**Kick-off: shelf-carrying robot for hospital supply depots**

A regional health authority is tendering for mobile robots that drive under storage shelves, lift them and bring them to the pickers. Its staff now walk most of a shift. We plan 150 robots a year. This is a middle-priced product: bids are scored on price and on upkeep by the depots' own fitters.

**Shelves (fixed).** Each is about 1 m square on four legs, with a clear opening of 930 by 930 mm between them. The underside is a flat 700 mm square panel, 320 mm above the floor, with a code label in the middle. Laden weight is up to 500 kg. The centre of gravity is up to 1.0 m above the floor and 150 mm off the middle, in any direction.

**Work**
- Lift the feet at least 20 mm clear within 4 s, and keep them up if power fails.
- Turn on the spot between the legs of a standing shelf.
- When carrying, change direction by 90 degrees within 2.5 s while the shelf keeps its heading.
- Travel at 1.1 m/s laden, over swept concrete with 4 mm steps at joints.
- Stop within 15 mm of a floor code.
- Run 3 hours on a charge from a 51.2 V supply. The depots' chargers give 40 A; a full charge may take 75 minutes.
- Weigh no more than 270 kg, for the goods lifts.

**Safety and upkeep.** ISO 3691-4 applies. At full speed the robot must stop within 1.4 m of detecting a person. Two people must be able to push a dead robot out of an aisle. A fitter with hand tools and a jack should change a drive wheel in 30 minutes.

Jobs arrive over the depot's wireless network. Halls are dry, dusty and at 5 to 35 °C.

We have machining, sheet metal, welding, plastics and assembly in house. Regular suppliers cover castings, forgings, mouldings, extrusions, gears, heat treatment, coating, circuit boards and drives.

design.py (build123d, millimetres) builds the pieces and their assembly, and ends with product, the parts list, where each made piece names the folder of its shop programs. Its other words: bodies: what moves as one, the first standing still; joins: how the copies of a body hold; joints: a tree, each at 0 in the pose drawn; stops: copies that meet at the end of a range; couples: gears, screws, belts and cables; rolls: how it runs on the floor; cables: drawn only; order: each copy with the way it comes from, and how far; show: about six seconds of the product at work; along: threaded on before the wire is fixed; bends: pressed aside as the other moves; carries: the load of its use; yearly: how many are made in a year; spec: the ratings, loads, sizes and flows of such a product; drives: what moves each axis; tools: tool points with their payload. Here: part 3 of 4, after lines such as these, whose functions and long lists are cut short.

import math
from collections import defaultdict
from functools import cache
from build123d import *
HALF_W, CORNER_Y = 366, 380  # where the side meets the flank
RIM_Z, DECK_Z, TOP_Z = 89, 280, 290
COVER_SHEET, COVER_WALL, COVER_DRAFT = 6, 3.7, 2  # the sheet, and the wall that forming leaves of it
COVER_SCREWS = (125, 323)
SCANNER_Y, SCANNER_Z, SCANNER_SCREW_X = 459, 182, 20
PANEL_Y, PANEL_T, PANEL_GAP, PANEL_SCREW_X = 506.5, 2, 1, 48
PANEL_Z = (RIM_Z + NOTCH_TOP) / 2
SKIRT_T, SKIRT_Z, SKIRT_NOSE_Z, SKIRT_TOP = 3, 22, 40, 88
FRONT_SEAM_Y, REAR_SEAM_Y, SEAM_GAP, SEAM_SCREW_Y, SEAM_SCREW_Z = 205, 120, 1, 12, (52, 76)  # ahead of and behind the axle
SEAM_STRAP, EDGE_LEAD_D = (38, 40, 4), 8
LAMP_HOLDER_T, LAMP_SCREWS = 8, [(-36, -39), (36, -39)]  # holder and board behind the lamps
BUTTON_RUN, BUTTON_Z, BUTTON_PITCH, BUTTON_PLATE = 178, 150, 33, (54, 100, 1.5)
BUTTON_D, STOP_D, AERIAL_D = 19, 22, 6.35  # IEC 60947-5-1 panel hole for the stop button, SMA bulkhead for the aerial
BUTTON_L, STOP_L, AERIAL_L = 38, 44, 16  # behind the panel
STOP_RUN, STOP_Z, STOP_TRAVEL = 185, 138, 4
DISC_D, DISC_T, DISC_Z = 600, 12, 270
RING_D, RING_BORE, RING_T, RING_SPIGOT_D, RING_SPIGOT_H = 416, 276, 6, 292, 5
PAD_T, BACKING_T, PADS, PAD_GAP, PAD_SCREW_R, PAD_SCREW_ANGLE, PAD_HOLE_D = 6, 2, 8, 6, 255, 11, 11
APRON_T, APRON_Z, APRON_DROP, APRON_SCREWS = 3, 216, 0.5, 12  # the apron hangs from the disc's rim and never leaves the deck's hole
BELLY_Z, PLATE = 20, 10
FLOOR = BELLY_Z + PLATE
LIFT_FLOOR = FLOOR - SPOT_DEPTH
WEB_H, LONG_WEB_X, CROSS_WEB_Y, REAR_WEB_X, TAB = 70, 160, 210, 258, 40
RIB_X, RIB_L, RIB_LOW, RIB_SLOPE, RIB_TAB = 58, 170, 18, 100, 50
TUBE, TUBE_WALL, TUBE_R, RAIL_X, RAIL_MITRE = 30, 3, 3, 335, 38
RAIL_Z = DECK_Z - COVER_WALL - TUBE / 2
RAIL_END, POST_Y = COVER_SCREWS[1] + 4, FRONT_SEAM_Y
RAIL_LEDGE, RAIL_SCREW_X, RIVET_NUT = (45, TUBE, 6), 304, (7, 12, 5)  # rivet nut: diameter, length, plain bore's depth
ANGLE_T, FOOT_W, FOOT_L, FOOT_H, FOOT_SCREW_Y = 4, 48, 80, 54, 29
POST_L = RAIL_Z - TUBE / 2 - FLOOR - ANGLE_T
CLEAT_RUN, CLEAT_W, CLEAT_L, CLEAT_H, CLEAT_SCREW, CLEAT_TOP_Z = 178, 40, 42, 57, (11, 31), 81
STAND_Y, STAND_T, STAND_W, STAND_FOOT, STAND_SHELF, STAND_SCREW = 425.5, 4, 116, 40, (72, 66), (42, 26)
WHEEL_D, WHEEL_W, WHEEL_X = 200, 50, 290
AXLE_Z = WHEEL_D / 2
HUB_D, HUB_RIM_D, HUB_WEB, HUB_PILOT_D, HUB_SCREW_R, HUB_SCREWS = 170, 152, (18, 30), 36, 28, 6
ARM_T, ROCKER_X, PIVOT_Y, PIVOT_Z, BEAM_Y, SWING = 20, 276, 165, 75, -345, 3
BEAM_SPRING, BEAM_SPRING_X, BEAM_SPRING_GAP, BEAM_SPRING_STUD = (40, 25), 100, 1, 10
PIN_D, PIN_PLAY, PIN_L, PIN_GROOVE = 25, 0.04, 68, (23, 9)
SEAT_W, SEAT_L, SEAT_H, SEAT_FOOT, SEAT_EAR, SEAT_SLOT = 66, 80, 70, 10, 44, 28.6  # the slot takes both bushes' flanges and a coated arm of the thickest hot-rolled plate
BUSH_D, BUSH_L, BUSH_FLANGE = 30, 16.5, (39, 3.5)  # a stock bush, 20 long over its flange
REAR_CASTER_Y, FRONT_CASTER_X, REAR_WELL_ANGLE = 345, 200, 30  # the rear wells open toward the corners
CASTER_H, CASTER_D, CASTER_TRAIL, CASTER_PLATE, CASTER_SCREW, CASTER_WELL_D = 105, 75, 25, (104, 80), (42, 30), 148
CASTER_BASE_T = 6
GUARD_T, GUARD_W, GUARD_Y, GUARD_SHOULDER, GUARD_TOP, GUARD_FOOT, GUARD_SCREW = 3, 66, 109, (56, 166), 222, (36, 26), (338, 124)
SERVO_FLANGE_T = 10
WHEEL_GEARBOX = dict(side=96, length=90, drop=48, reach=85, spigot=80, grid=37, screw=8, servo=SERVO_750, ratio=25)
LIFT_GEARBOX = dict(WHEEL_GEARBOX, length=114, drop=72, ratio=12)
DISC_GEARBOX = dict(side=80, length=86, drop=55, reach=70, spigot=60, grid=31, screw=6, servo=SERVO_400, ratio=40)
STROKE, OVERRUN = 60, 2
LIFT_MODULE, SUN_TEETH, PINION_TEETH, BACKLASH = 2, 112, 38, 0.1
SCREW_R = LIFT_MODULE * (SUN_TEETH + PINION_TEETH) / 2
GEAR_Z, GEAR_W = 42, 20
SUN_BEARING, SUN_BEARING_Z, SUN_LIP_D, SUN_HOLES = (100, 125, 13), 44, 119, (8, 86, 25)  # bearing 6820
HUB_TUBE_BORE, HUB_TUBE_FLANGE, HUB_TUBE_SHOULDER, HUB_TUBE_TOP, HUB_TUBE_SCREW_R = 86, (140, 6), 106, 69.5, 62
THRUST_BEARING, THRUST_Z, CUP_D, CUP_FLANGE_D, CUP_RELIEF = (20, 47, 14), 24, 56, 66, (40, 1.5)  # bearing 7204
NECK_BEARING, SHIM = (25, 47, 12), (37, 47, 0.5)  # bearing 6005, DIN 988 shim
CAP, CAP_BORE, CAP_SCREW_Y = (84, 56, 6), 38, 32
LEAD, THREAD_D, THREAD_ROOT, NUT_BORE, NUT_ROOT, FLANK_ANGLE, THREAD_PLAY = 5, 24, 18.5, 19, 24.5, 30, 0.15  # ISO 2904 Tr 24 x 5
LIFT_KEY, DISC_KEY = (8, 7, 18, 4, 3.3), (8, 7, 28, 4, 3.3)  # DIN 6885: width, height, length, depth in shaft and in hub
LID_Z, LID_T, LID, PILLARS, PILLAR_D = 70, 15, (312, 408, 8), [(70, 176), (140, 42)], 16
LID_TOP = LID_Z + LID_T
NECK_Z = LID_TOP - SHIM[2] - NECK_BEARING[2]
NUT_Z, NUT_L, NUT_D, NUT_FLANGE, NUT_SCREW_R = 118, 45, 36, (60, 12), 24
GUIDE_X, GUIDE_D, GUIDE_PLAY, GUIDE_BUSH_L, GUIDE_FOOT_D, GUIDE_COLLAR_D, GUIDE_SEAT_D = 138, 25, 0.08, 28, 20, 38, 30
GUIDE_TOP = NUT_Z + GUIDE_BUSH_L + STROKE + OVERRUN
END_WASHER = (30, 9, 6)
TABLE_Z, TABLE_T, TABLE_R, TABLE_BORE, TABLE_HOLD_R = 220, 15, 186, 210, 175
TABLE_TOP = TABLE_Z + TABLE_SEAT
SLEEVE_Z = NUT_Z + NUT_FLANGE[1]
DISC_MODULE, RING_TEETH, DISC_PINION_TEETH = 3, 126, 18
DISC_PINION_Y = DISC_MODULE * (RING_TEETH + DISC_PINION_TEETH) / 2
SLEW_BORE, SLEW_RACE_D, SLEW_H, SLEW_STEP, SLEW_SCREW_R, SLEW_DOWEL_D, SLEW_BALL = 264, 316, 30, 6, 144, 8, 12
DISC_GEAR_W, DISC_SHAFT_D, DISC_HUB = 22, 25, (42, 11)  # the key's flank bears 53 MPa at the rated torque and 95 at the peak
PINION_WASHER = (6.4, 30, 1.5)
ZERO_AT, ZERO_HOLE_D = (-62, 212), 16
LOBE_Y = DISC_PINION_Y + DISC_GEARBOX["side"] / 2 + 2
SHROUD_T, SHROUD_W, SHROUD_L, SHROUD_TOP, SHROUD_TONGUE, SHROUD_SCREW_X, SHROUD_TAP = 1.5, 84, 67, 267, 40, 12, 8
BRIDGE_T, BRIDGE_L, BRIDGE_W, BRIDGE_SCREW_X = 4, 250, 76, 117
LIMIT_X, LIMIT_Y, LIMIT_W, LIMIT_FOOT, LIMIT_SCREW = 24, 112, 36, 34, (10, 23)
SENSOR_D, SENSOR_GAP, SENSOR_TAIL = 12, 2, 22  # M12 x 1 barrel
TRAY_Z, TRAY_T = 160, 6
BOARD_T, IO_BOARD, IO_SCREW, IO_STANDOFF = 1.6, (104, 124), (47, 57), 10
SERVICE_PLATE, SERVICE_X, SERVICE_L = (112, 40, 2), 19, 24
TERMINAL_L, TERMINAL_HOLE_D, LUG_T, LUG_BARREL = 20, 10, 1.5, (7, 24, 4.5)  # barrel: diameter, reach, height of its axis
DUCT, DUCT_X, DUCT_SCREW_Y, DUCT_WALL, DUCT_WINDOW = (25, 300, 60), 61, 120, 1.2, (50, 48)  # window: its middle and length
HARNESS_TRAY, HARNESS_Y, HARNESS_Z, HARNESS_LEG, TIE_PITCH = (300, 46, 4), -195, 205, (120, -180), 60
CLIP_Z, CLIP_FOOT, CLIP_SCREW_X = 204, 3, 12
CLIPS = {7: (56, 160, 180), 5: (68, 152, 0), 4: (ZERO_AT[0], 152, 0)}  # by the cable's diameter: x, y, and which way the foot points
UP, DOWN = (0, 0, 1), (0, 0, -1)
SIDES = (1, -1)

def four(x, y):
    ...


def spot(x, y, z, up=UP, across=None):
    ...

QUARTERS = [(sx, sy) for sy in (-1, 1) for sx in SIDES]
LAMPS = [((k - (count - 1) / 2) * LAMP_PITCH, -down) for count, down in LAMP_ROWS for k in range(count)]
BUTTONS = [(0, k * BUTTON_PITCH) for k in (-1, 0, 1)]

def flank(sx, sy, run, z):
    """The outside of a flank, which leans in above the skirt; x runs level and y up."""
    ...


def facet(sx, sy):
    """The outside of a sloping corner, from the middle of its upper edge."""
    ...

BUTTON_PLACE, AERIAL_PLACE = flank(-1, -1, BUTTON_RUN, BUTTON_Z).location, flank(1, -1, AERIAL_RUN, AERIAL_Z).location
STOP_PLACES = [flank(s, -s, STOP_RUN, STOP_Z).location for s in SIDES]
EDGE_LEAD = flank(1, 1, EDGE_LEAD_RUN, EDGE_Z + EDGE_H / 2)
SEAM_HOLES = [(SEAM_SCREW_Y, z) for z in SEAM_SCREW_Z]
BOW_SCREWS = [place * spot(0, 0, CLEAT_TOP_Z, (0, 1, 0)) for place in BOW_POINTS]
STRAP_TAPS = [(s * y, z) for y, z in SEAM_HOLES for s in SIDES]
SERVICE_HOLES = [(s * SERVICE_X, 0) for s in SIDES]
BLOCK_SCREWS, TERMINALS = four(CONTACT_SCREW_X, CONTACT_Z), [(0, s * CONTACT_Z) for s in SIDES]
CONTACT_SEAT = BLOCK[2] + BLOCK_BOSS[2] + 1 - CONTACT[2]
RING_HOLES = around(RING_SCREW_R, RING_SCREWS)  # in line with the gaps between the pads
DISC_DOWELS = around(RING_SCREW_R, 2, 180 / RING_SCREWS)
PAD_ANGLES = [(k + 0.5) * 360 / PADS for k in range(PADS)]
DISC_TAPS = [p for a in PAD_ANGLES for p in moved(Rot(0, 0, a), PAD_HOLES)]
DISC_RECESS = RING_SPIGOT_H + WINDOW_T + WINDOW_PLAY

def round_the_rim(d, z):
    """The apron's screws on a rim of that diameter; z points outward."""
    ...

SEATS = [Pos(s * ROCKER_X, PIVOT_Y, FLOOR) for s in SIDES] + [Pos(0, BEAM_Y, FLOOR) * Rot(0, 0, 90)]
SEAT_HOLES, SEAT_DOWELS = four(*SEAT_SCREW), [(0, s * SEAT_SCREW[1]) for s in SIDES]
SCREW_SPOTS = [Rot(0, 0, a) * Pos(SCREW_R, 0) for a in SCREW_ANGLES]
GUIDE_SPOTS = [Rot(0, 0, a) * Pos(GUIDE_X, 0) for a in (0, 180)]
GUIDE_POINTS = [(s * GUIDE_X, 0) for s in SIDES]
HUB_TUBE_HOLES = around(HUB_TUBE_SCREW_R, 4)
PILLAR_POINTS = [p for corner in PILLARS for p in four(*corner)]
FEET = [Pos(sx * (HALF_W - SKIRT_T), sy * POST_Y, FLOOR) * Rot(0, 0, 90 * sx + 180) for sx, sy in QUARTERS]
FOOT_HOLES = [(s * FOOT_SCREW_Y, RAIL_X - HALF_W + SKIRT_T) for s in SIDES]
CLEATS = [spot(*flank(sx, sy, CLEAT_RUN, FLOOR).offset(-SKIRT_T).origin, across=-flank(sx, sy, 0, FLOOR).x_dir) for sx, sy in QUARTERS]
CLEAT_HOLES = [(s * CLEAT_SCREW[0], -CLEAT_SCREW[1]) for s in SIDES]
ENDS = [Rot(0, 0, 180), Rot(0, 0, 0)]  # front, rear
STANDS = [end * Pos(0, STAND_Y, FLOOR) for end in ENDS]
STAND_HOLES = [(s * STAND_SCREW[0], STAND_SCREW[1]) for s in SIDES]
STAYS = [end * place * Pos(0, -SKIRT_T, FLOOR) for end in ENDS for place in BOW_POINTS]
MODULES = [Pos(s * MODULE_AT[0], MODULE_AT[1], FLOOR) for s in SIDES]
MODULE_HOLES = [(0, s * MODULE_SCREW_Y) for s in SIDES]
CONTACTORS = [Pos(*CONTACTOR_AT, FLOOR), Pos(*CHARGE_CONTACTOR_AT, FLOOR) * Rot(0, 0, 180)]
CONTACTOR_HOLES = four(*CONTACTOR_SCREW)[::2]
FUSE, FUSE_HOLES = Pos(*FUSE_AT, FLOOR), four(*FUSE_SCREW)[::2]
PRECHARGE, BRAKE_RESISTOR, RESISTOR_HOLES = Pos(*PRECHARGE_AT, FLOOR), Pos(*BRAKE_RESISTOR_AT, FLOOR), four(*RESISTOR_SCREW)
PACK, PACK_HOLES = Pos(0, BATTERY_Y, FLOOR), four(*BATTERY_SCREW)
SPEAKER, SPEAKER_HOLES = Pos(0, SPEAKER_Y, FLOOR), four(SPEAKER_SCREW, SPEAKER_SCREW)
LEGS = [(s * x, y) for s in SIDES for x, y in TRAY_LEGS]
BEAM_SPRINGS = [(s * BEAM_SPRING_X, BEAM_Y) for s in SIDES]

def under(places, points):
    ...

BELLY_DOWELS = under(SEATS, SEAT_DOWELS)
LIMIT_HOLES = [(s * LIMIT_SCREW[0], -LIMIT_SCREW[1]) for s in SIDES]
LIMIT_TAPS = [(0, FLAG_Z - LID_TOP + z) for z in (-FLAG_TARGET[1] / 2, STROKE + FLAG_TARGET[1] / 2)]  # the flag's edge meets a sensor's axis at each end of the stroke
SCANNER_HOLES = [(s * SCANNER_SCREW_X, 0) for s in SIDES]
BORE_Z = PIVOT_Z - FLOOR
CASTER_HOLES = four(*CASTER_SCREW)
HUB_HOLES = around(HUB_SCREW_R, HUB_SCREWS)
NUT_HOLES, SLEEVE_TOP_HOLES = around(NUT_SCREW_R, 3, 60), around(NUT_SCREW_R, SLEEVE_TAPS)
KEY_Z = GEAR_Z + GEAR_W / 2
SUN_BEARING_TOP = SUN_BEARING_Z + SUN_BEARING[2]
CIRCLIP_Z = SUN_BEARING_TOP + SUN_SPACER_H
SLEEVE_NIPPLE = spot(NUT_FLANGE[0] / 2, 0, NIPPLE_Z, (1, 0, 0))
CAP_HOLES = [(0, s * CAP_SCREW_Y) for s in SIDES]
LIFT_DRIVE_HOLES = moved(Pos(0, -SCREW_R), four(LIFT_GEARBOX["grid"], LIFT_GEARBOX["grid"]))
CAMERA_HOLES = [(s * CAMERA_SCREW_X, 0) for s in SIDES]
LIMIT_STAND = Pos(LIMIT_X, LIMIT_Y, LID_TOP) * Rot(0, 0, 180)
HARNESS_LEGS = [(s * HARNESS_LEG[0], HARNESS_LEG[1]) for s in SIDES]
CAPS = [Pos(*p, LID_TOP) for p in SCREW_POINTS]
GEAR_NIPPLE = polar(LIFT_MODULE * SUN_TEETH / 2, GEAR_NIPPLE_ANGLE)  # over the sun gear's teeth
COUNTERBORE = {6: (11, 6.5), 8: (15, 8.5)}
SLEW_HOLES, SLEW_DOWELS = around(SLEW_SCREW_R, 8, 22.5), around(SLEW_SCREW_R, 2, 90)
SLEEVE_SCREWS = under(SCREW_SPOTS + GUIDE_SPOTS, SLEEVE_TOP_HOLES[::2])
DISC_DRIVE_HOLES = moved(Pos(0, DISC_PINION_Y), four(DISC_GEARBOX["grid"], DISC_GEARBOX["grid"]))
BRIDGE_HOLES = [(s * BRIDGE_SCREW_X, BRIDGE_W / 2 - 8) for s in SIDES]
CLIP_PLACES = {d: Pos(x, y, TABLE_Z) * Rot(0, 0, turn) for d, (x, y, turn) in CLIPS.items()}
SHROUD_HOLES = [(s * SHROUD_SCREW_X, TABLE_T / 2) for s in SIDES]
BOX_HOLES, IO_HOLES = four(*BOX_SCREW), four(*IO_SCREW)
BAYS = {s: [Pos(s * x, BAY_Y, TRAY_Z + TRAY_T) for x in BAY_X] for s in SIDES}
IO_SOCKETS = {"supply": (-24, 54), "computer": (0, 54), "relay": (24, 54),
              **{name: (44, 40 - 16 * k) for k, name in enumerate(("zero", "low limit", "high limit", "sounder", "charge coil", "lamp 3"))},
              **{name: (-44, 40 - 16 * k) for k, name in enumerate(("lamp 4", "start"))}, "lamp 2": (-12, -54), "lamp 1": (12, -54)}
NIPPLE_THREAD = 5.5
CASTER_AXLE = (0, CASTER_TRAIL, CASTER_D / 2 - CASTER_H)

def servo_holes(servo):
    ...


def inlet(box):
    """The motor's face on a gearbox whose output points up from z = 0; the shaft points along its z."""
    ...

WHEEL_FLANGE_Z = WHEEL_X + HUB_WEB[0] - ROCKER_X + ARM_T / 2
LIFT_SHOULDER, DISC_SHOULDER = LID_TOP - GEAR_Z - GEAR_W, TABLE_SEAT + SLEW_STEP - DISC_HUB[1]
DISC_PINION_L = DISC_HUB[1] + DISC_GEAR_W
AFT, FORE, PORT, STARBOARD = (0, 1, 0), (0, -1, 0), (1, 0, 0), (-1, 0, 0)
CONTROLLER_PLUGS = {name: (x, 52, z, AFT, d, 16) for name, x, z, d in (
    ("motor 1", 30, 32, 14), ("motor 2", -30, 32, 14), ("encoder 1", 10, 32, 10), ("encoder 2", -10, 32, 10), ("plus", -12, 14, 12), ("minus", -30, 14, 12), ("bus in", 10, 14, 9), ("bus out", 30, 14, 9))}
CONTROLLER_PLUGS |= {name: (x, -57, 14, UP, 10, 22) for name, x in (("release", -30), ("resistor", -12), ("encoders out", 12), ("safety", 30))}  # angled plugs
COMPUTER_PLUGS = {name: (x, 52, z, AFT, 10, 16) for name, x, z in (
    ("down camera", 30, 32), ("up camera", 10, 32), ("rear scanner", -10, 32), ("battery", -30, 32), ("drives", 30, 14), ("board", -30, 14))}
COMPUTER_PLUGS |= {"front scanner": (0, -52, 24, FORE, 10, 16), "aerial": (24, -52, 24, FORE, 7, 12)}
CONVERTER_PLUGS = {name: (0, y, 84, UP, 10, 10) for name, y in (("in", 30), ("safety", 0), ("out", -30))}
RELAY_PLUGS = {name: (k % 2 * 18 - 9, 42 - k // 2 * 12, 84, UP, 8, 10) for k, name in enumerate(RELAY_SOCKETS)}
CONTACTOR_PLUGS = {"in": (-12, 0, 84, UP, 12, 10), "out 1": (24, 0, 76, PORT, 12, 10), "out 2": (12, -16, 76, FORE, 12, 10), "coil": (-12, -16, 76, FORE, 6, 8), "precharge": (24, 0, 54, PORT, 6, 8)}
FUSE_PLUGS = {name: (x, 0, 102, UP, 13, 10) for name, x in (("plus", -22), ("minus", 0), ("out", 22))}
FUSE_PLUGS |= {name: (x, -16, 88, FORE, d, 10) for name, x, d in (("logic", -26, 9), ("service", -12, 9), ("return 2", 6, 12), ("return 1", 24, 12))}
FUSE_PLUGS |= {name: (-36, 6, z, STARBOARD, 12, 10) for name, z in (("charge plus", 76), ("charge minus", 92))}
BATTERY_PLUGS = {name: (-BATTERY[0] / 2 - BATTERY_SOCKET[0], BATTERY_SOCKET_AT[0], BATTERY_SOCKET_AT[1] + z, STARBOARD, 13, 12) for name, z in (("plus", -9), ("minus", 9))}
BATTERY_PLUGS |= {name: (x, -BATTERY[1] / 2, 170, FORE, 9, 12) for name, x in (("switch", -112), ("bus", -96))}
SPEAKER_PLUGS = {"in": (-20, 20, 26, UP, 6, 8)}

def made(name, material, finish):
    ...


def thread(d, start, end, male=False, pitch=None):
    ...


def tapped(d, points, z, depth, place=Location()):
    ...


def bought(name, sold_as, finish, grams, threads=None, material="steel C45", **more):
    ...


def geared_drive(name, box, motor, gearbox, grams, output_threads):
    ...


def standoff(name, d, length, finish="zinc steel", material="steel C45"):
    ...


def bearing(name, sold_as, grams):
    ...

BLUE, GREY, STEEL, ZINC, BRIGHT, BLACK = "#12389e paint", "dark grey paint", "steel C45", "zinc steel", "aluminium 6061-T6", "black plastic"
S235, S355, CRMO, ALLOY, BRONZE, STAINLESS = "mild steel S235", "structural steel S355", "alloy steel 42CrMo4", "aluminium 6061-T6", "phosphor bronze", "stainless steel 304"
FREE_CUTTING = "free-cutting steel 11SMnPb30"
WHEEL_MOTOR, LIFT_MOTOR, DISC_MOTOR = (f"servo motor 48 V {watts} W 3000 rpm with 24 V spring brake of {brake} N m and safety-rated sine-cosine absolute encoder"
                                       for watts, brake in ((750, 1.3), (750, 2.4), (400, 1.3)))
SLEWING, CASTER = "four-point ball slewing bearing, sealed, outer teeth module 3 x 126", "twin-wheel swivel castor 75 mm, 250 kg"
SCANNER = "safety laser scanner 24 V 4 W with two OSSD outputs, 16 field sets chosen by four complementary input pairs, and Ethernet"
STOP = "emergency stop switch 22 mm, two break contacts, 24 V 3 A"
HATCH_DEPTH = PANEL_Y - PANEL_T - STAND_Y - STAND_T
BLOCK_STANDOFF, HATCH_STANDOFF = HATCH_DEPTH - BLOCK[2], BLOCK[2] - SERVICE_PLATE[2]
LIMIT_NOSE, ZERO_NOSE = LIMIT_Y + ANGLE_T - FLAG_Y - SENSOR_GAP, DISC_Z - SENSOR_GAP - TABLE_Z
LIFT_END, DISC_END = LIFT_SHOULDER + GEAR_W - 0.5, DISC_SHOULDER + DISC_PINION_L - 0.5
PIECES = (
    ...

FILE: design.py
    made("Cover", "ABS", BLUE) | made("Front skirt", STAINLESS, STAINLESS) | made("Rear skirt", STAINLESS, STAINLESS) | made("Side skirt", STAINLESS, STAINLESS)
    | made("Service hatch", "steel DC01", BLUE) | made("Charging panel", "steel DC01", BLUE) | made("Charging block", "acetal (POM)", "white plastic")
    | made("Charging contact", "brass C260", "brass C260") | made("Button plate", STAINLESS, STAINLESS) | made("Lamp holder", "ABS", BLACK)
    | made("Lamp board", "FR4", "green plastic") | made("IO board", "FR4", "green plastic")
    | made("Disc plate", ALLOY, "#202022 paint") | made("Bright ring", ALLOY, BRIGHT) | made("Centre plate", "PC", "white plastic") | made("Pad", "rubber NBR", "#2c2c2e rubber")
    | made("Pad backing", "steel DC01", "blackened steel")
    | made("Belly plate", S235, GREY) | made("Long web", S235, GREY) | made("Front web", S235, GREY) | made("Rear web", S235, GREY) | made("Nose rib", S235, GREY)
    | made("Post", S235, GREY) | made("Side rail", S235, GREY) | made("Cross rail", S235, GREY) | made("Post foot", S235, GREY)
    | made("Skirt cleat", S235, ZINC) | made("Scanner stand", S235, ZINC) | made("Wheel guard", "steel DC01", ZINC)
    | made("Pivot seat", S235, "blackened steel") | made("Pivot pin", CRMO, STEEL) | made("Buffer", "rubber NBR", "black rubber")
    | made("Rocker arm", S355, GREY) | made("Cross beam", S355, GREY) | made("Caster plate", S235, GREY)
    | made("Wheel hub", STEEL, ZINC) | made("Tyre", "rubber", "#c8701e rubber")
    | made("Thrust cup", STEEL, "blackened steel") | made("Lift screw", STEEL, STEEL) | made("Lift nut", BRONZE, BRONZE) | made("Guide bush", BRONZE, BRONZE)
    | made("Sleeve", ALLOY, BRIGHT) | made("Guide post", STEEL, STEEL) | made("End washer", S355, ZINC) | made("Gear spacer", STEEL, STEEL)
    | made("Camera tube", S355, "blackened steel") | made("Sun gear", STEEL, STEEL) | made("Lift pinion", CRMO, STEEL) | made("Disc pinion", CRMO, STEEL)
    | made("Gear lid", ALLOY, BRIGHT) | made("Lift plate", S235, ZINC) | made("Camera bridge", S235, ZINC) | made("Limit bracket", S235, ZINC)
    | made("Drive tray", ALLOY, BRIGHT) | made("Control tray", ALLOY, BRIGHT) | made("Harness tray", ALLOY, BRIGHT)
    | made("Rail ledge", S235, GREY) | made("Seam strap", S235, ZINC) | made("Pinion guard", "steel DC01", ZINC)
    | made("Nose stay", S235, GREY) | made("Bearing cap", S235, ZINC) | made("Service plate", "steel DC01", ZINC)
    | made("Disc apron", "aluminium 5052-H32", "#202022 paint") | made("Lid pillar", FREE_CUTTING, "blackened steel") | made("Sun spacer", S355, "blackened steel")
    | geared_drive("Wheel", WHEEL_GEARBOX, WHEEL_MOTOR, "right-angle planetary gearbox 25:1 with flange output", (2900, 800, 3900, 200, 1900), tapped(8, HUB_HOLES, WHEEL_FLANGE_Z, -18))
    | geared_drive("Lift", LIFT_GEARBOX, LIFT_MOTOR, "right-angle planetary gearbox 12:1 with keyed shaft", (2900, 800, 4200, 200, 1400), tapped(8, [(0, 0)], LIFT_END, -16))
    | geared_drive("Disc", DISC_GEARBOX, DISC_MOTOR, "right-angle planetary gearbox 40:1 with keyed shaft", (1450, 350, 2300, 100, 700), tapped(6, [(0, 0)], DISC_END, -16))
    | bought("Slewing inner ring", SLEWING, STEEL, 5300) | bought("Slewing outer ring", SLEWING, STEEL, 7400, tapped(6, RING_HOLES, SLEW_H, -18))
    | bearing("Thrust bearing", "sealed angular contact ball bearing 7204-2RS", 110) | bearing("Neck bearing", "sealed ball bearing 6005-2RS", 80)
    | bearing("Sun bearing", "sealed ball bearing 6820-2RS C3", 310) | bought("Bearing shim", "shim ring DIN 988 37 x 47 x 0.5", STEEL, 3)
    | bought("Grease nipple", "grease nipple DIN 71412 A M6", ZINC, 3, [thread(6, (0, 0, 0), (0, 0, -NIPPLE_THREAD), True)])
    | bought("Caster base", CASTER, ZINC, 650) | bought("Caster fork", CASTER, ZINC, 500) | bought("Caster wheels", CASTER, "#c8701e plastic", 750)
    | bought("Pivot bush", "flanged sintered bronze bush 25 x 30 x 20", BRONZE, 45, material="sintered bronze")
    | bought("Beam spring", "polyurethane buffer 40 x 25, 92 Shore A, 2 kN/mm, between steel plates, M8 stud", "#c8701e rubber", 70, [thread(8, (0, 0, 0), (0, 0, -BEAM_SPRING_STUD), True)], "rubber")
    | bought("Circlip", "circlip DIN 471 100 x 3", "blackened steel", 45, material="spring steel", flexible=True)
    | bought("Lift key", "parallel key DIN 6885 A 8 x 7 x 18", STEEL, 7) | bought("Disc key", "parallel key DIN 6885 A 8 x 7 x 28", STEEL, 11)
    | bought("Pinion washer", "wide washer 6.4 x 30 x 1.5", ZINC, 8)
    | {"Seat dowel": {"bought": "ISO2338 6x20"}, "Ring dowel": {"bought": "ISO2338 8x20"}}
    | standoff("Tray leg", 6, TRAY_Z - FLOOR) | standoff("Board standoff", 3, IO_STANDOFF)
    | standoff("Hatch standoff", 4, HATCH_STANDOFF) | standoff("Block standoff", 4, BLOCK_STANDOFF)
    | standoff("Harness leg", 6, HARNESS_Z - LID_TOP) | standoff("Terminal post", 5, TERMINAL_L, "brass C360", "brass C360")
    | bought("Rivet nut", "thin-head rivet nut M5", ZINC, 2, tapped(5, [(0, 0)], -RIVET_NUT[2], RIVET_NUT[2] - RIVET_NUT[1]), S235)
    | bought("Ring lug", "ring terminal 16 mm2, M5", "copper", 6, material="copper") | bought("Grommet", "push-in cable grommet 8 mm", "black rubber", 1, material="rubber EPDM")
    | {name: piece for d in CLIPS for name, piece in bought(f"Cable clip {d}", f"screw-on cable clip {d} mm", BLACK, 2, material="PA6").items()}
    | bought("Contact edge", "self-adhesive safety contact edge 20 x 12, 8k2", "black rubber", 220, material="rubber EPDM")
    | bought("Scanner", SCANNER, BLACK, 400, tapped(4, SCANNER_HOLES, 0, 10), "PC") | bought("Scanner window", SCANNER, "#d98a4a plastic", 25, material="PC")
    | bought("Lamp", "LED 10 mm violet 20 mA", "#c060ff plastic", 1, material="PC")
    | bought("Push button", "metal push button switch 19 mm, 24 V 2 A", STAINLESS, 30, [thread(BUTTON_D, (0, 0, 0), (0, 0, -24), True, 1)], STAINLESS)
    | bought("Button nut", "panel nut M19 x 1", ZINC, 4, [thread(BUTTON_D, (0, 0, 0), (0, 0, 3), pitch=1)])
    | bought("Stop switch", STOP, BLACK, 30, [thread(STOP_D, (0, 0, 0), (0, 0, -20), True, 1)], "PA6") | bought("Stop knob", STOP, "#c8202a plastic", 12, material="PA6")
    | bought("Stop nut", "panel nut M22 x 1", ZINC, 5, [thread(STOP_D, (0, 0, 0), (0, 0, 3), pitch=1)])
    | bought("Aerial", "wireless LAN aerial on SMA bulkhead", BLACK, 20, [thread(AERIAL_D, (0, 0, 0), (0, 0, -AERIAL_L), True, 0.7)], "ABS")
    | bought("Aerial nut", "panel nut 1/4-36", "brass C360", 1, [thread(AERIAL_D, (0, 0, 0), (0, 0, 3), pitch=0.7)], "brass C360")
    | bought("Camera", "code reading camera with ring light 24 V 5 W", BLACK, 250, material=ALLOY)
    | bought("Limit sensor", "inductive proximity sensor M12, 24 V, 4 mm range, short, with lock nut", "chrome", 30, [thread(SENSOR_D, (0, 0, 0), (0, 0, LIMIT_NOSE), True, 1)], "brass C360")
    | bought("Zero sensor", "inductive proximity sensor M12, 24 V, 4 mm range on all metals, long, with lock nut", "chrome", 40, [thread(SENSOR_D, (0, 0, 0), (0, 0, ZERO_NOSE), True, 1)], "brass C360")
    | bought("Servo controller", "two-axis servo controller 48 V, 2 x 25 A, 60 A peak, CAN, two-channel STO, ramp-stop input for SS1, encoder signals passed on, brake chopper, "
             "brake outputs with their own supply and a release input", "#a01820 paint", 900, material=ALLOY)
    | bought("Computer", "fanless vehicle computer 24 V 25 W with wireless LAN and inertial sensor", "#50545a paint", 1000, material=ALLOY)
    | bought("Converter", "DC converter 48 V to 24 V 200 W with two fused outlets", BRIGHT, 700, material=ALLOY)
    | bought("Safety relay", "configurable safety controller PL e 24 V 8 W with safe speed, direction and position monitoring of four sine-cosine encoders: inputs for stop contacts, "
             "OSSD pairs, 8k2 edges, mirror contact and reset; instant and delayed safe outputs of 2 A, and eight field-select pairs", "#e8c020 plastic", 300, material="PA6")
    | bought("Contactor", "DC contactor 60 V 150 A, 24 V coil, with mirror contact", BLACK, 400, material="PA6")
    | bought("Fuse block", "two-pole fuse block 60 V: fuses of 100 A, 60 A, 20 A and 10 A", "grey plastic", 450, material="PA6")
    | bought("Precharge resistor", "aluminium-clad resistor 100 ohm 100 W", BRIGHT, 110, material=ALLOY) | bought("Brake resistor", "aluminium-clad resistor 2.2 ohm 100 W", BRIGHT, 110, material=ALLOY)
    | bought("Release switch", "selector switch 22 mm, three positions, 24 V 3 A", BLACK, 35, [thread(STOP_D, (0, 0, 0), (0, 0, -16), True, 1)], "PA6")
    | bought("Service socket", "keyed four-pole panel socket 22 mm, 60 V 20 A", BLACK, 30, [thread(STOP_D, (0, 0, 0), (0, 0, -16), True, 1)], "PA6")
    | bought("Speaker", "sounder 24 V 2 W", BLACK, 90, material="ABS")
    | bought("Battery", "lithium iron phosphate battery pack 51.2 V 36.6 Ah with protection board, thermistors and on-off input", "#303438 paint", 20000, material="steel DC01")
    | bought("Cable duct", "slotted wiring duct 25 x 60", "grey plastic", 60, material="PVC") | bought("Duct lid", "wiring duct lid 25", "grey plastic", 20, material="PVC", flexible=True)
)

# ================================================================ putting it together
PLACES, BODIES, JOINS, JOINTS, COUPLES, STOPS, BENDS, DRIVES = defaultdict(list), {"frame": []}, [], [], [], [], [], []
SCREW_KINDS = {"Cap": "ISO4762", "Button": "ISO7380", "Countersunk": "ISO10642", "Set": "ISO4026"}


def fit(piece, body, *places):
    """Gives a piece its places on a body; returns the copies' names."""
    names = [f"{piece}-{len(PLACES[piece]) + k + 1}" for k in range(len(places))]
    PLACES[piece] += places
    BODIES.setdefault(body, []).extend(names)
    return names


def put(names, way=UP, travel=320, **more):
    return {"put": names, "from": [round(v, 6) for v in way], "travel": travel, **more}


def group(name, steps, way=UP, travel=320):
    return [{"group": name, "steps": steps}, put(["@" + name], way, travel)]


def join(kind, first, second):
    JOINS.extend([a, b, kind] for a in first for b in second)


def screws(kind, d, length, body, place, points, z=0, flip=False):
    """A step that drives screws at points of a placed piece, heads at height z in it. Screws and standoffs are set with medium thread lock."""
    piece = f"{kind} screw M{d}x{length}"
    PIECES[piece] = {"bought": f"{SCREW_KINDS[kind]} M{d}x{length}"}
    places = [place * Pos(*p, z) * Rot(180 * flip, 0, 0) for p in points]
    return put(fit(piece, body, *places), Plane(places[0]).z_dir, length + 12)


def hinge(name, on, place, axis=None, **more):
    JOINTS.append({"name": name, "type": "hinge", "on": on, "moves": name, "at": list(place.position), "axis": list(axis or Plane(place).z_dir), **more})


def servo_place(place, box):
    face = Plane(place * inlet(box))
    return spot(*face.origin, face.z_dir, Vector(UP).cross(face.z_dir))


def drive_unit(kind, box, place, body, output_body, axis):
    """Gearbox and motor; returns the gearbox's copies, the steps that fit the motor, and the motor's copies."""
    rotor, motor, servo = output_body + " rotor", servo_place(place, box), box["servo"]
    case, hub, output = fit(f"{kind} gearbox", body, place), fit(f"{kind} gearbox input", rotor, motor), fit(f"{kind} gearbox output", output_body, place)
    stator, shaft = fit(f"{kind} motor", body, motor), fit(f"{kind} motor rotor", rotor, motor)
    hinge(rotor, body, motor)
    COUPLES.append({"follows": rotor, "drive": output_body, "ratio": box["ratio"] * Plane(place).z_dir.dot(Vector(axis)), "between": hub + output, "unit": True})
    steps = [put(stator + shaft, -Plane(motor).z_dir, 60), screws("Cap", servo["screw"], 20, body, motor, servo_holes(servo), -SERVO_FLANGE_T, flip=True)]
    return case + hub + output, steps, stator + shaft


def caster(name, body, x, y):
    place, swivel, wheels = Pos(x, y, CASTER_H), name + " swivel", name + " wheels"
    unit = fit("Caster base", body, place) + fit("Caster fork", swivel, place) + fit("Caster wheels", wheels, place * spot(*CASTER_AXLE, PORT))
    hinge(swivel, body, place)
    hinge(wheels, swivel, place * Pos(*CASTER_AXLE), PORT)
    ROLLING.append([wheels, unit[2]])
    return [put(unit, DOWN, 60), screws("Cap", 8, 16, body, place, CASTER_HOLES, -CASTER_BASE_T, flip=True)]


def pivot(body, seat_place, arm_copy):
    """The seat with its bushes and buffer, pinned to an arm."""
    axis, centre = Plane(seat_place).x_dir, seat_place * Pos(0, 0, BORE_Z)
    seat, buffer = fit("Pivot seat", "frame", seat_place), fit("Buffer", "frame", seat_place * Pos(0, 0, SEAT_FOOT))
    bushes = fit("Pivot bush", "frame", *[centre * spot(s * SEAT_SLOT / 2, 0, 0, (s, 0, 0)) for s in SIDES])
    join("press", bushes, seat)
    join("glue", buffer, seat)
    hinge(body, "frame", centre, axis, range=[-SWING, SWING], holds_by="load")  # the floor under its wheels holds it
    STOPS.extend({"joint": body, "at": s * SWING, "between": arm_copy + buffer} for s in SIDES)
    steps = [put(seat), put(buffer, UP, 80)] + [{"put": [bush], "path": [list(axis * -s * (BUSH_L + 0.2)), [0, 0, 60]]} for s, bush in zip(SIDES, bushes)]
    return group(body + " seat", steps, DOWN, 100) + [
        put(fit("Pivot pin", body, centre * spot(0, 0, 0, PORT)), -axis if body != "left rocker" else axis, 90),
        screws("Set", 8, 16, body, centre, [(0, 0)], PIN_GROOVE[0] / 2 + 16)]


def weld_frame():
    upright = lambda x, y, across: spot(x, y, FLOOR, Vector(across).cross(Vector(UP)), across)
    belly = fit("Belly plate", "frame", Pos(0, 0, BELLY_Z))
    long = fit("Long web", "frame", upright(LONG_WEB_X, 0, AFT), upright(-LONG_WEB_X, 0, FORE))
    cross = fit("Front web", "frame", upright(0, -CROSS_WEB_Y, PORT)) + fit("Rear web", "frame", upright(0, CROSS_WEB_Y, STARBOARD))
    ribs = fit("Nose rib", "frame", *[upright(x, -CROSS_WEB_Y - PLATE, FORE) for x in (RIB_X + PLATE, -RIB_X)])
    stays = fit("Nose stay", "frame", *[stay * spot(-PLATE / 2, 0, 0, PORT, AFT) for stay in STAYS])
    join("weld", belly, long + cross + ribs + stays)  # MAG fillets
    join("weld", long, cross)
    join("weld", ribs, cross[:1])
    dowels = fit("Seat dowel", "frame", *[Pos(*p, BELLY_Z) for p in BELLY_DOWELS])
    join("press", dowels, belly)
    return [put(belly), put(long), put(cross), put(ribs), put(stays), put(dowels, UP, 30)]

def fit_rocker(side, s):
    body, wheel = side + " rocker", side + " wheel"
    arm_copy, plate = fit("Rocker arm", body, spot(s * ROCKER_X - ARM_T / 2, PIVOT_Y, PIVOT_Z, PORT, AFT)), fit("Caster plate", body, Pos(s * ROCKER_X, REAR_CASTER_Y, CASTER_H))
    join("weld", arm_copy, plate)
    out, box = (s, 0, 0), WHEEL_GEARBOX
    face, rim = spot(s * (ROCKER_X - ARM_T / 2), 0, AXLE_Z, out, FORE), spot(s * WHEEL_X, 0, AXLE_Z, out, FORE)
    MOTORS[wheel] = servo_place(face, box)
    steps = [put(arm_copy), put(plate, DOWN, 60)] + pivot(body, SEATS[s < 0], arm_copy)
    hinge(wheel, body, rim, PORT)
    gearbox, motor_steps, motor = drive_unit("Wheel", box, face, body, wheel, PORT)
    hub, tyre = fit("Wheel hub", wheel, rim), fit("Tyre", wheel, rim)
    join("overmould", tyre, hub)
    ROLLING.append([wheel, tyre[0]])
    DRIVES.append({"joint": wheel, "by": motor, "rated": 54, "peak": 160, "speed": 720, "brake": True})  # 2.4 N m x 25, 90% efficient
    steps += [put(gearbox, (-s, 0, 0), 80), screws("Cap", 8, 35, body, face, four(box["grid"], box["grid"]), ARM_T), *motor_steps]
    steps += group(wheel, [put(hub), {"put": tyre, "in_place": "poured"}], out, 80) + [screws("Cap", 8, 25, wheel, rim, HUB_HOLES, HUB_WEB[1])]  # pressed and cured on the hub
    steps += caster(side + " rear caster", body, s * ROCKER_X, REAR_CASTER_Y)
    guard = fit("Wheel guard", "frame", Rot(0, 0, 90 - 90 * s) * Pos(WHEEL_X, 0, FLOOR))
    return group(body, steps) + [screws("Cap", 8, 20, "frame", SEATS[s < 0], SEAT_HOLES, SEAT_FOOT), put(guard),
                                 screws("Button", 5, 12, "frame", Pos(0, 0, FLOOR), [p for p in four(*GUARD_SCREW) if p[0] * s > 0], GUARD_T)]


def fit_cross_beam():
    beam = fit("Cross beam", "beam", spot(0, BEAM_Y + ARM_T / 2, PIVOT_Z, FORE, PORT))
    plates = fit("Caster plate", "beam", *[Pos(s * FRONT_CASTER_X, BEAM_Y, CASTER_H) for s in SIDES])
    join("weld", beam, plates)
    steps = [put(beam), put(plates, DOWN, 60)] + pivot("beam", SEATS[2], beam)
    steps += caster("left front caster", "beam", FRONT_CASTER_X, BEAM_Y) + caster("right front caster", "beam", -FRONT_CASTER_X, BEAM_Y)
    springs = fit("Beam spring", "frame", *[Pos(*p, FLOOR) for p in BEAM_SPRINGS])
    BENDS.extend([spring, beam[0]] for spring in springs)
    return [put(springs, UP, 100)] + group("beam", steps) + [screws("Cap", 8, 20, "frame", SEATS[2], SEAT_HOLES, SEAT_FOOT)]


def keyed(kind, key, d, body, place):
    return put(fit(kind, body, place * Pos(d / 2 - key[3], 0, 0)), Plane(place).x_dir, 30)


def fit_lift():
    belly, origin = ["Belly plate-1"], Location()
    JOINTS.append({"name": "lift", "type": "slide", "on": "frame", "moves": "table", "at": [GUIDE_X, 0, NUT_Z + GUIDE_BUSH_L / 2], "axis": UP, "range": [-OVERRUN, STROKE + OVERRUN]})
    cups, posts, hub = fit("Thrust cup", "frame", *SCREW_SPOTS), fit("Guide post", "frame", *GUIDE_SPOTS), fit("Camera tube", "frame", origin)
    join("press", cups + posts, belly)
    order = [put(cups), put(posts), put(hub), screws("Cap", 5, 14, "frame", origin, HUB_TUBE_HOLES, LIFT_FLOOR + HUB_TUBE_FLANGE[1])]

    sun = fit("Sun gear", "sun", Pos(0, 0, GEAR_Z) * Rot(0, 0, 180 / SUN_TEETH))
    inner, outer = fit("Sun bearing inner ring", "frame", Pos(0, 0, SUN_BEARING_Z)), fit("Sun bearing outer ring", "sun", Pos(0, 0, SUN_BEARING_Z))
    clip = fit("Circlip", "frame", Pos(0, 0, CIRCLIP_Z))
    join("press", outer, sun)
    join("snap", clip, hub)
    hinge("sun", "frame", Pos(0, 0, SUN_BEARING_Z + SUN_BEARING[2] / 2))
    order += group("sun", [put(sun), put(inner + outer, DOWN, 40)]) + [put(fit("Sun spacer", "frame", Pos(0, 0, SUN_BEARING_TOP)), UP, 40), put(clip, UP, 40)]

    nuts = fit("Lift nut", "table", *[place * Pos(0, 0, NUT_Z) for place in SCREW_SPOTS])
    for k, place in enumerate(SCREW_SPOTS):
        body, at = f"lift screw {k + 1}", lambda z: place * Pos(0, 0, z)
        screw, gear = fit("Lift screw", body, place), fit("Lift pinion", body, at(GEAR_Z))
        thrust = fit("Thrust bearing inner ring", body, at(THRUST_Z)) + fit("Thrust bearing outer ring", "frame", at(THRUST_Z))
        neck = fit("Neck bearing inner ring", body, at(NECK_Z)) + fit("Neck bearing outer ring", "frame", at(NECK_Z))
        join("press", [thrust[0], neck[0]] + gear, screw)  # on the bench, with an anvil under the screw's other end
        hinge(body, "frame", at(NECK_Z))
        COUPLES.append({"follows": body, "drive": "lift", "ratio": -360 / LEAD, "between": screw + nuts[k:k + 1]})
        if k == 0:
            COUPLES.append({"follows": "sun", "drive": body, "ratio": -PINION_TEETH / SUN_TEETH, "between": sun + gear})
        order += group(body, [put(screw), put(thrust, DOWN, 30), keyed("Lift key", LIFT_KEY, NECK_BEARING[0], body, at(KEY_Z)), put(gear, UP, 200),
                              put(fit("Gear spacer", body, at(GEAR_Z + GEAR_W)), UP, 200), put(neck, UP, 200)])

    face, body = spot(0, -SCREW_R, LID_TOP, DOWN, FORE), "lift pinion"
    MOTORS["lift"] = servo_place(face, LIFT_GEARBOX)
    lid, gear = fit("Gear lid", "frame", Pos(0, 0, LID_Z)), fit("Lift pinion", body, face * Pos(0, 0, LIFT_SHOULDER))
    hinge(body, "frame", face, UP)
    join("press", gear, ["Lift gearbox output-1"])
    COUPLES.append({"follows": body, "drive": "sun", "ratio": -SUN_TEETH / PINION_TEETH, "between": gear + sun})
    gearbox, motor_steps, motor = drive_unit("Lift", LIFT_GEARBOX, face, "frame", body, UP)
    DRIVES.append({"joint": "lift", "by": motor, "rated": 11000, "peak": 22000, "speed": 20, "brake": True})  # 2.4 N m x 12 through screws 35% efficient; the controller limits the peak
    order += [put(fit("Lid pillar", "frame", *[Pos(*p, LIFT_FLOOR) for p in PILLAR_POINTS]), UP, 80)]
    order += group("gear lid", [
        put(lid), put(gearbox, UP, 80), screws("Cap", 8, 20, "frame", origin, LIFT_DRIVE_HOLES, LID_Z + COUNTERBORE[8][1], flip=True), *motor_steps,
        keyed("Lift key", LIFT_KEY, NECK_BEARING[0], body, face * Pos(0, 0, LIFT_SHOULDER + GEAR_W / 2)), put(gear, DOWN, 40),
        put(fit("End washer", body, face * Pos(0, 0, LIFT_SHOULDER + GEAR_W)), DOWN, 20), screws("Button", 8, 20, body, face, [(0, 0)], LIFT_SHOULDER + GEAR_W + END_WASHER[2])])
    order += [screws("Cap", 8, 65, "frame", origin, PILLAR_POINTS, LID_TOP),
              put(fit("Bearing shim", "frame", *[cap * Pos(0, 0, -SHIM[2]) for cap in CAPS]), UP, 200), put(fit("Bearing cap", "frame", *CAPS), UP, 200),
              screws("Cap", 5, 16, "frame", origin, under(CAPS, CAP_HOLES), LID_TOP + CAP[2]), put(fit("Grease nipple", "frame", Pos(*GEAR_NIPPLE, LID_TOP)), UP, 20)]

    bushes = fit("Guide bush", "table", *[place * Pos(0, 0, NUT_Z) for place in GUIDE_SPOTS])
    washers = fit("End washer", "frame", *[place * Pos(0, 0, GUIDE_TOP) for place in GUIDE_SPOTS])
    STOPS.extend([{"joint": "lift", "at": -OVERRUN, "between": [bushes[0], posts[0]]}, {"joint": "lift", "at": STROKE + OVERRUN, "between": [bushes[0], washers[0]]}])
    ducts, lids = (fit(piece, "frame", *[Rot(0, 0, a) * Pos(DUCT_X, 0, LID_TOP) for a in (0, 180)]) for piece in ("Cable duct", "Duct lid"))
    JOINS.extend([lid, duct, "snap"] for lid, duct in zip(lids, ducts))
    order += [put(fit("Camera", "frame", DOWN_CAMERA)), screws("Cap", 4, 12, "frame", DOWN_CAMERA, CAMERA_HOLES, flip=True),
              put(fit("Limit bracket", "frame", LIMIT_STAND)), screws("Cap", 5, 14, "frame", LIMIT_STAND, LIMIT_HOLES, ANGLE_T), put(fit("Limit sensor", "frame", *LIMIT_SENSORS), AFT, 30),
              put(ducts), screws("Button", 5, 10, "frame", origin, four(DUCT_X, DUCT_SCREW_Y), LID_TOP + 2), put(lids)]

    def sleeved(name, copy, place):
        base = place * Pos(0, 0, SLEEVE_Z)
        return {"group": name, "steps": [put(fit("Sleeve", "table", base)), put([copy], DOWN, 60), screws("Cap", 6, 25, "table", place, NUT_HOLES, NUT_Z, flip=True),
                                         put(fit("Grease nipple", "table", base * SLEEVE_NIPPLE), Plane(place).x_dir, 20)]}

    for k, (nut, place) in enumerate(zip(nuts, SCREW_SPOTS), 1):  # each nut is run down on to one and the same setting block, which levels all four
        order += [sleeved(f"nut {k}", nut, place), put([f"@nut {k}"], UP, 110, lead=LEAD, at=list(place.position))]
    for k, (bush, place) in enumerate(zip(bushes, GUIDE_SPOTS), 1):
        order += [sleeved(f"guide {k}", bush, place), put([f"@guide {k}"])]
    return order + [put(washers), screws("Button", 8, 20, "frame", origin, GUIDE_POINTS, GUIDE_TOP + END_WASHER[2])]


def fit_table():
    face, body, origin, seat = spot(0, DISC_PINION_Y, TABLE_Z, UP, PORT), "disc pinion", Location(), TABLE_TOP - COUNTERBORE[6][1]
    shaft = face * Rot(0, 0, -90)
    MOTORS["disc"] = servo_place(face, DISC_GEARBOX)
    plate, gear = fit("Lift plate", "table", Pos(0, 0, TABLE_Z)), fit("Disc pinion", body, shaft * Pos(0, 0, DISC_SHOULDER + DISC_HUB[1]))
    inner, outer = fit("Slewing inner ring", "table", Pos(0, 0, TABLE_TOP)), fit("Slewing outer ring", "disc", Pos(0, 0, TABLE_TOP + SLEW_STEP))
    hinge("disc", "table", Pos(0, 0, TABLE_TOP + SLEW_H / 2))
    hinge(body, "table", face)
    COUPLES.append({"follows": body, "drive": "disc", "ratio": -RING_TEETH / DISC_PINION_TEETH, "between": gear + outer})
    gearbox, motor_steps, motor = drive_unit("Disc", DISC_GEARBOX, face, "table", body, UP)
    PLACES["Disc gearbox output"] = [shaft]
    join("press", gear, ["Disc gearbox output-1"])
    DRIVES.append({"joint": "disc", "by": motor, "rated": 280, "peak": 500, "speed": 64, "brake": True})  # 1.27 N m x 40 x 7, 80% efficient; the controller limits the peak
    shroud = Pos(0, LOBE_Y, TABLE_Z)
    clips = [step for d, place in CLIP_PLACES.items() for step in (put(fit(f"Cable clip {d}", "table", place), DOWN, 30), screws("Cap", 4, 10, "table", place, [(CLIP_SCREW_X, 0)], -CLIP_FOOT, flip=True))]
    dowels, bridge = fit("Ring dowel", "table", *[Pos(*p, TABLE_TOP - 10) for p in SLEW_DOWELS]), Pos(0, 0, TABLE_TOP)
    join("press", dowels[:1], plate)
    join("press", dowels[1:], inner)
    key = keyed("Disc key", DISC_KEY, DISC_SHAFT_D, body, shaft * Pos(0, 0, DISC_SHOULDER + DISC_PINION_L / 2))
    order = group("table", [
        put(plate), put(dowels[:1], UP, 30), *group("disc gearbox", [put(gearbox), key], DOWN, 80), screws("Cap", 6, 20, "table", origin, DISC_DRIVE_HOLES, seat), *motor_steps, put(gear, UP, 40),
        put(fit("Pinion washer", body, face * Pos(0, 0, DISC_SHOULDER + DISC_PINION_L)), UP, 20), screws("Button", 6, 12, body, face, [(0, 0)], DISC_SHOULDER + DISC_PINION_L + PINION_WASHER[2]),  # thread-locked; the key carries the torque
        put(fit("Zero sensor", "table", ZERO_SENSOR), DOWN, 70), *clips,
        put(fit("Pinion guard", "table", shroud), AFT, 80), screws("Button", 4, 8, "table", shroud * spot(0, SHROUD_T, 0, AFT, STARBOARD), SHROUD_HOLES)])
    return order + [screws("Cap", 6, 20, "table", origin, SLEEVE_SCREWS, seat), *group("slewing bearing", [put(inner + outer), put(dowels[1:], DOWN, 30)]),
                    screws("Cap", 8, 35, "table", origin, SLEW_HOLES, TABLE_TOP + SLEW_H - 9),
                    put(fit("Camera bridge", "table", bridge), UP, 180), screws("Cap", 4, 12, "table", bridge, BRIDGE_HOLES, BRIDGE_T),
                    put(fit("Camera", "table", UP_CAMERA), UP, 100), screws("Cap", 4, 8, "table", UP_CAMERA, CAMERA_HOLES, 3)]


def screwed_down(piece, place, points, d, length, flange):
    return [put(fit(piece, "frame", place)), screws("Cap", d, length, "frame", place, points, flange)]


def fit_electrics():
    origin, top = Location(), TRAY_Z + TRAY_T
    order = screwed_down("Converter", MODULES[1], MODULE_HOLES, 5, 14, 4) + screwed_down("Safety relay", MODULES[0], MODULE_HOLES, 5, 14, 4)
    order += screwed_down("Fuse block", FUSE, FUSE_HOLES, 5, 14, 4)
    order += screwed_down("Precharge resistor", PRECHARGE, RESISTOR_HOLES, 4, 12, 4) + screwed_down("Brake resistor", BRAKE_RESISTOR, RESISTOR_HOLES, 4, 12, 4)
    for place in CONTACTORS:
        order += screwed_down("Contactor", place, CONTACTOR_HOLES, 5, 14, 4)
    order += [put(fit("Tray leg", "frame", *[Pos(*p, FLOOR) for p in LEGS])), put(fit("Drive tray", "frame", Pos(0, 0, TRAY_Z)) + fit("Control tray", "frame", Pos(0, 0, TRAY_Z))),
              screws("Countersunk", 6, 16, "frame", origin, LEGS, top)]
    for piece, place in (("Servo controller", BAYS[1][0]), ("Servo controller", BAYS[1][1]), ("Computer", BAYS[-1][0])):
        order += screwed_down(piece, place, BOX_HOLES, 4, 10, 4)
    order += [put(fit("Board standoff", "frame", *[BAYS[-1][1] * Pos(*p) for p in IO_HOLES]))] + screwed_down("IO board", IO_PLACE, IO_HOLES, 3, 6, BOARD_T)
    return order + [put(fit("Harness leg", "frame", *[Pos(*p, LID_TOP) for p in HARNESS_LEGS])), put(fit("Harness tray", "frame", Pos(0, 0, HARNESS_Z))),
                    screws("Button", 6, 12, "frame", origin, HARNESS_LEGS, HARNESS_Z + HARNESS_TRAY[2])]


def fit_end(name, end, stand):
    """Scanner stand with its scanner, and the charging contacts or what lies behind the hatch."""
    out, rear = Plane(end).y_dir, name == "rear"
    eye, face = Pos(0, out.Y * SCANNER_Y, SCANNER_Z), end * spot(0, STAND_Y + STAND_T, PANEL_Z, AFT, STARBOARD)
    ears = [(s * PANEL_SCREW_X, 0) for s in SIDES]
    order = group(name + " stand", [put(fit("Scanner stand", "frame", stand)), put(fit("Scanner", "frame", eye) + fit("Scanner window", "frame", eye), UP, 30),
                                    screws("Cap", 4, 10, "frame", eye, SCANNER_HOLES, -STAND_T, flip=True)])
    order += [screws("Cap", 6, 12, "frame", stand, STAND_HOLES, STAND_T), put(fit("Block standoff", "frame", *[face * Pos(*p) for p in ears]), out, 40)]
    block = face * Pos(0, 0, BLOCK_STANDOFF)
    if rear:
        seats = [block * Pos(*p, CONTACT_SEAT) for p in TERMINALS]
        posts = [seat * Rot(180, 0, 0) for seat in seats]
        steps = [put(fit("Charging block", "frame", block)), put(fit("Charging contact", "frame", *seats), out, 30), screws("Cap", 5, 22, "frame", block, BLOCK_SCREWS, flip=True),
                 put(fit("Terminal post", "frame", *posts), -out, 40), put(fit("Ring lug", "frame", *[post * Pos(0, 0, TERMINAL_L) for post in posts]), -out, 20)]
        order += group("charging block", steps + [screws("Cap", 5, 8, "frame", post, [(0, 0)], TERMINAL_L + LUG_T) for post in posts], out, 60)
    else:
        top = block * Pos(0, 0, SERVICE_PLATE[2])
        order += group("service plate", [put(fit("Service plate", "frame", block)), put(fit("Release switch", "frame", top * Pos(*SERVICE_HOLES[0])), out, 40),
                                         put(fit("Service socket", "frame", top * Pos(*SERVICE_HOLES[1])), out, 40),
                                         put(fit("Stop nut", "frame", *[block * Pos(*p, -3) for p in SERVICE_HOLES]), -out, 40)], out, 60)
        order += [put(fit("Hatch standoff", "frame", *[top * Pos(*p) for p in ears]), out, 40)]
    return order + [put(fit("Charging panel" if rear else "Service hatch", "frame", face * Pos(0, 0, HATCH_DEPTH)), out, 40),
                    screws("Button", 4, 30 if rear else 10, "frame", face, ears, HATCH_DEPTH + PANEL_T)]


def fit_side_frames():
    order = []
    for sx in SIDES:
        places = [foot for foot in FEET if foot.position.X * sx > 0]
        feet = fit("Post foot", "frame", *places)
        posts = fit("Post", "frame", *[Pos(sx * RAIL_X, foot.position.Y, FLOOR + ANGLE_T + POST_L / 2) for foot in places])
        rail = fit("Side rail", "frame", spot(sx * RAIL_X, 0, RAIL_Z, (0, -sx, 0), (sx, 0, 0)))
        ledges = fit("Rail ledge", "frame", *[spot(sx * (RAIL_X - RAIL_LEDGE[0] / 2), sy * COVER_SCREWS[1], RAIL_Z - TUBE / 2 - RAIL_LEDGE[2], UP, (-sx, 0, 0)) for sy in SIDES])
        join("weld", rail, posts + ledges)
        JOINS.extend([post, foot, "weld"] for post, foot in zip(posts, feet))
        order += group(("left" if sx > 0 else "right") + " side frame", [put(rail), put(ledges, DOWN, 20), put(posts, DOWN, 40), put(feet, DOWN, 80)])
        order += [screws("Cap", 6, 12, "frame", foot, FOOT_HOLES, ANGLE_T) for foot in places]
    return order


def fit_cleats():
    return [step for cleat in CLEATS for step in screwed_down("Skirt cleat", cleat, CLEAT_HOLES, 5, 14, ANGLE_T)]


def fit_skirts():
    order = []
    for piece, end in zip(("Front skirt", "Rear skirt"), ENDS):
        skirt, edge, grommet = fit(piece, "frame", end), fit("Contact edge", "frame", end), fit("Grommet", "frame", end * EDGE_LEAD.location)
        join("glue", edge, skirt)
        join("press", grommet, skirt)
        out = Plane(end).y_dir
        order += group(piece.lower(), [put(skirt), put(grommet, -Plane(end * EDGE_LEAD.location).z_dir, 20), put(edge, out, 160)], out, 420)
        order += [screws("Button", 4, 10, "frame", end * place, [(0, 0)]) for place in BOW_SCREWS]
    order += [screws("Button", 4, 8, "frame", flank(sx, sy, CLEAT_RUN, CLEAT_TOP_Z).location, [(0, 0)]) for sx, sy in QUARTERS]
    for s in SIDES:
        side = spot(s * (HALF_W - SKIRT_T), 0, 0, (s, 0, 0), (0, s, 0))
        points = [(s * seam + y, z) for seam in (-FRONT_SEAM_Y, REAR_SEAM_Y) for y, z in STRAP_TAPS] + [(s * (POST_Y + y), z) for y, z in SEAM_HOLES]
        order += [put(fit("Seam strap", "frame", side * Pos(s * REAR_SEAM_Y, 0, -SEAM_STRAP[2])), UP, 60),
                  put(fit("Side skirt", "frame", side * Pos(s * (REAR_SEAM_Y - FRONT_SEAM_Y) / 2, 0)), (s, 0, 0), 30), screws("Button", 4, 8, "frame", side, points, SKIRT_T)]
    return order


def fit_cross_rails():
    order = []
    for name, y in (("front", -COVER_SCREWS[1]), ("rear", COVER_SCREWS[1])):
        rail = fit("Cross rail", "frame", spot(0, y, RAIL_Z, PORT, AFT))
        nuts = fit("Rivet nut", "frame", *[Pos(s * COVER_SCREWS[0], y, RAIL_Z + TUBE / 2) for s in SIDES])
        join("crimp", nuts, rail)
        order += group(name + " rail", [put(rail), put(nuts, UP, 20)], UP, 60)
    return order + [screws("Cap", 6, 10, "frame", Location(), four(RAIL_SCREW_X, COVER_SCREWS[1]), RAIL_Z - TUBE / 2 + TUBE_WALL) | {"travel": 50}]


def fit_cover():
    cover = fit("Cover", "frame", Location())
    steps = [put(cover)]
    PIECES["Tapping screw"] = {"bought": "TAPPING 2.9x8"}
    for k, back in enumerate(LAMP_BACKS):
        inward, holder, board = -Plane(back).z_dir, fit("Lamp holder", "frame", back), fit("Lamp board", "frame", back * Pos(0, 0, -BOARD_T))
        lamps = fit("Lamp", "frame", *[back * Pos(*p) for p in LAMPS])
        join("glue", holder, cover)
        join("solder", lamps, board)
        steps += [put(holder, inward, 40)] + group(f"lamps {k + 1}", [put(board), put(lamps, -inward, 20)], inward, 40)
        steps += [put(fit("Tapping screw", "frame", *[back * Pos(*p, -BOARD_T) * Rot(180, 0, 0) for p in LAMP_SCREWS]), inward, 20)]

    def through_wall(copies, nut, places):
        out = Plane(places[0]).z_dir
        return [put(copies, out, 60), put(fit(nut, "frame", *[place * Pos(0, 0, -COVER_WALL - 3) for place in places]), -out, 50)]

    steps += [put(fit("Button plate", "frame", BUTTON_PLACE), Plane(BUTTON_PLACE).z_dir, 20)]
    steps += through_wall(fit("Push button", "frame", *[BUTTON_PLACE * Pos(*p, BUTTON_PLATE[2]) for p in BUTTONS]), "Button nut", [BUTTON_PLACE * Pos(*p) for p in BUTTONS])
    steps += through_wall(fit("Aerial", "frame", AERIAL_PLACE), "Aerial nut", [AERIAL_PLACE])
    for name, place in zip(("front stop", "rear stop"), STOP_PLACES):
        unit = fit("Stop switch", "frame", place) + fit("Stop knob", name, place)
        JOINTS.append({"name": name, "type": "slide", "on": "frame", "moves": name, "at": list(place.position), "axis": list(-Plane(place).z_dir), "range": [0, STOP_TRAVEL], "holds_by": unit})
        STOPS.extend({"joint": name, "at": at, "between": unit} for at in (0, STOP_TRAVEL))
        steps += through_wall(unit, "Stop nut", [place])
    return group("cover", steps) + [screws("Button", 5, 16, "frame", Location(), four(*COVER_SCREWS), DECK_Z)]


def fit_disc():
    top, origin = DISC_Z + DISC_T, Location()
    dowels = fit("Ring dowel", "disc", *[Pos(*p, DISC_Z - 10) for p in DISC_DOWELS])
    join("press", dowels, ["Slewing outer ring-1"])
    backings, pads = (fit(piece, "disc", *[Pos(0, 0, z) * Rot(0, 0, a) for a in PAD_ANGLES]) for piece, z in (("Pad backing", top), ("Pad", top + BACKING_T)))
    JOINS.extend([pad, backing, "glue"] for pad, backing in zip(pads, backings))
    rim = [put(fit("Disc plate", "disc", Pos(0, 0, DISC_Z))), put(fit("Disc apron", "disc", Pos(0, 0, APRON_Z)), DOWN, 30)]
    rim += [screws("Countersunk", 3, 10, "disc", place, [(0, 0)]) for place in round_the_rim(DISC_D, DISC_Z + DISC_T / 2)]
    return [put(dowels, UP, 60), *group("disc plate", rim, UP, 100), put(fit("Centre plate", "disc", Pos(0, 0, top - DISC_RECESS)), UP, 60),
            put(fit("Bright ring", "disc", Pos(0, 0, top)), UP, 60), screws("Countersunk", 6, 30, "disc", origin, RING_HOLES, top + RING_T),
            put(backings, UP, 30), put(pads, UP, 30), screws("Button", 5, 12, "disc", origin, DISC_TAPS, top + BACKING_T)]


DOWN_CAMERA, UP_CAMERA = spot(0, 0, LID_TOP + 3, DOWN, AFT), Pos(0, 0, TABLE_TOP + BRIDGE_T)
LIMIT_SENSORS = [spot(LIMIT_X, LIMIT_Y + ANGLE_T, LID_TOP + z, FORE) for x, z in LIMIT_TAPS]
ZERO_SENSOR, IO_PLACE = Pos(*ZERO_AT, TABLE_Z), BAYS[-1][1] * Pos(0, 0, IO_STANDOFF)
LAMP_BACKS = [facet(sx, sy).offset(-COVER_WALL - LAMP_HOLDER_T).location for sx, sy in QUARTERS]
ROLLING, MOTORS = [], {}
ORDER = (weld_frame() + screwed_down("Speaker", SPEAKER, SPEAKER_HOLES, 4, 10, 3) + fit_rocker("left", 1) + fit_rocker("right", -1) + fit_cross_beam() + fit_lift() + fit_cleats()
         + fit_electrics() + fit_table() + fit_end("front", ENDS[0], STANDS[0]) + fit_end("rear", ENDS[1], STANDS[1]) + fit_side_frames() + fit_skirts()
         + screwed_down("Battery", PACK, PACK_HOLES, 6, 16, 6) + fit_cross_rails() + fit_cover() + fit_disc())


# ================================================================ harness
BEND = 3.3  # bend radius in diameters
PLUS, MINUS, POWER, FEEDBACK, BUS, SIGNAL, SAFETY = (f"#{rgb} rubber" for rgb in ("c02020", "181818", "e87818", "208840", "7038a8", "808488", "e8c020"))


def sockets(place, plugs):
    """Where each lead leaves its plug, with z along the lead."""
    return {name: place * spot(x, y, z, way) * Pos(0, 0, length) for name, (x, y, z, way, d, length) in plugs.items()}


def tail(place, depth):
    return place * spot(0, 0, -depth, DOWN)


def cable(d, colour, start, corners, end, moving=("frame", 0)):
    """Straight runs from plug to plug through corners (x, y, z) or (x, y, z, radius); a plain number is a distance
    along the nearer plug's axis. moving: the body that carries the first plug, and how many corners go with it."""
    way = [start.position, *[Vector(*c[:3]) if isinstance(c, tuple) else ((end if k else start) * Pos(0, 0, c)).position for k, c in enumerate(corners)], end.position]
    runs = [(b - a).normalized() for a, b in zip(way, way[1:])]
    points = [(moving[0], way[0], runs[0])]
    for k, corner in enumerate(corners):
        radius = corner[3] if isinstance(corner, tuple) and len(corner) > 3 else BEND * d
        reach, body = radius * math.tan(math.radians(runs[k].get_angle(runs[k + 1])) / 2), moving[0] if k < moving[1] else "frame"
        points += [(body, way[k + 1] - runs[k] * reach, runs[k]), (body, way[k + 1] + runs[k + 1] * reach, runs[k + 1])]
    kept = points[:1]
    for point in points[1:]:
        if (point[1] - kept[-1][1]).dot(point[2]) > 2 and (point[1] - way[-1]).length > 2:
            kept.append(point)
    return {"d": d, "finish": colour, "through": [[body, [round(v, 1) for v in p], [round(v, 3) for v in run]] for body, p, run in kept + [("frame", way[-1], runs[-1])]]}


CELLS, FUSES, HORN = sockets(PACK, BATTERY_PLUGS), sockets(FUSE, FUSE_PLUGS), sockets(SPEAKER, SPEAKER_PLUGS)
MAIN_CONTACTOR, CHARGE_CONTACTOR = (sockets(place, CONTACTOR_PLUGS) for place in CONTACTORS)
LIFT_CONTROLLER, WHEEL_CONTROLLER = (sockets(place, CONTROLLER_PLUGS) for place in BAYS[1])
COMPUTER, RELAY, CONVERTER = sockets(BAYS[-1][0], COMPUTER_PLUGS), sockets(MODULES[0], RELAY_PLUGS), sockets(MODULES[1], CONVERTER_PLUGS)

IO = {name: IO_PLACE * Pos(*p, BOARD_T) for name, p in IO_SOCKETS.items()}
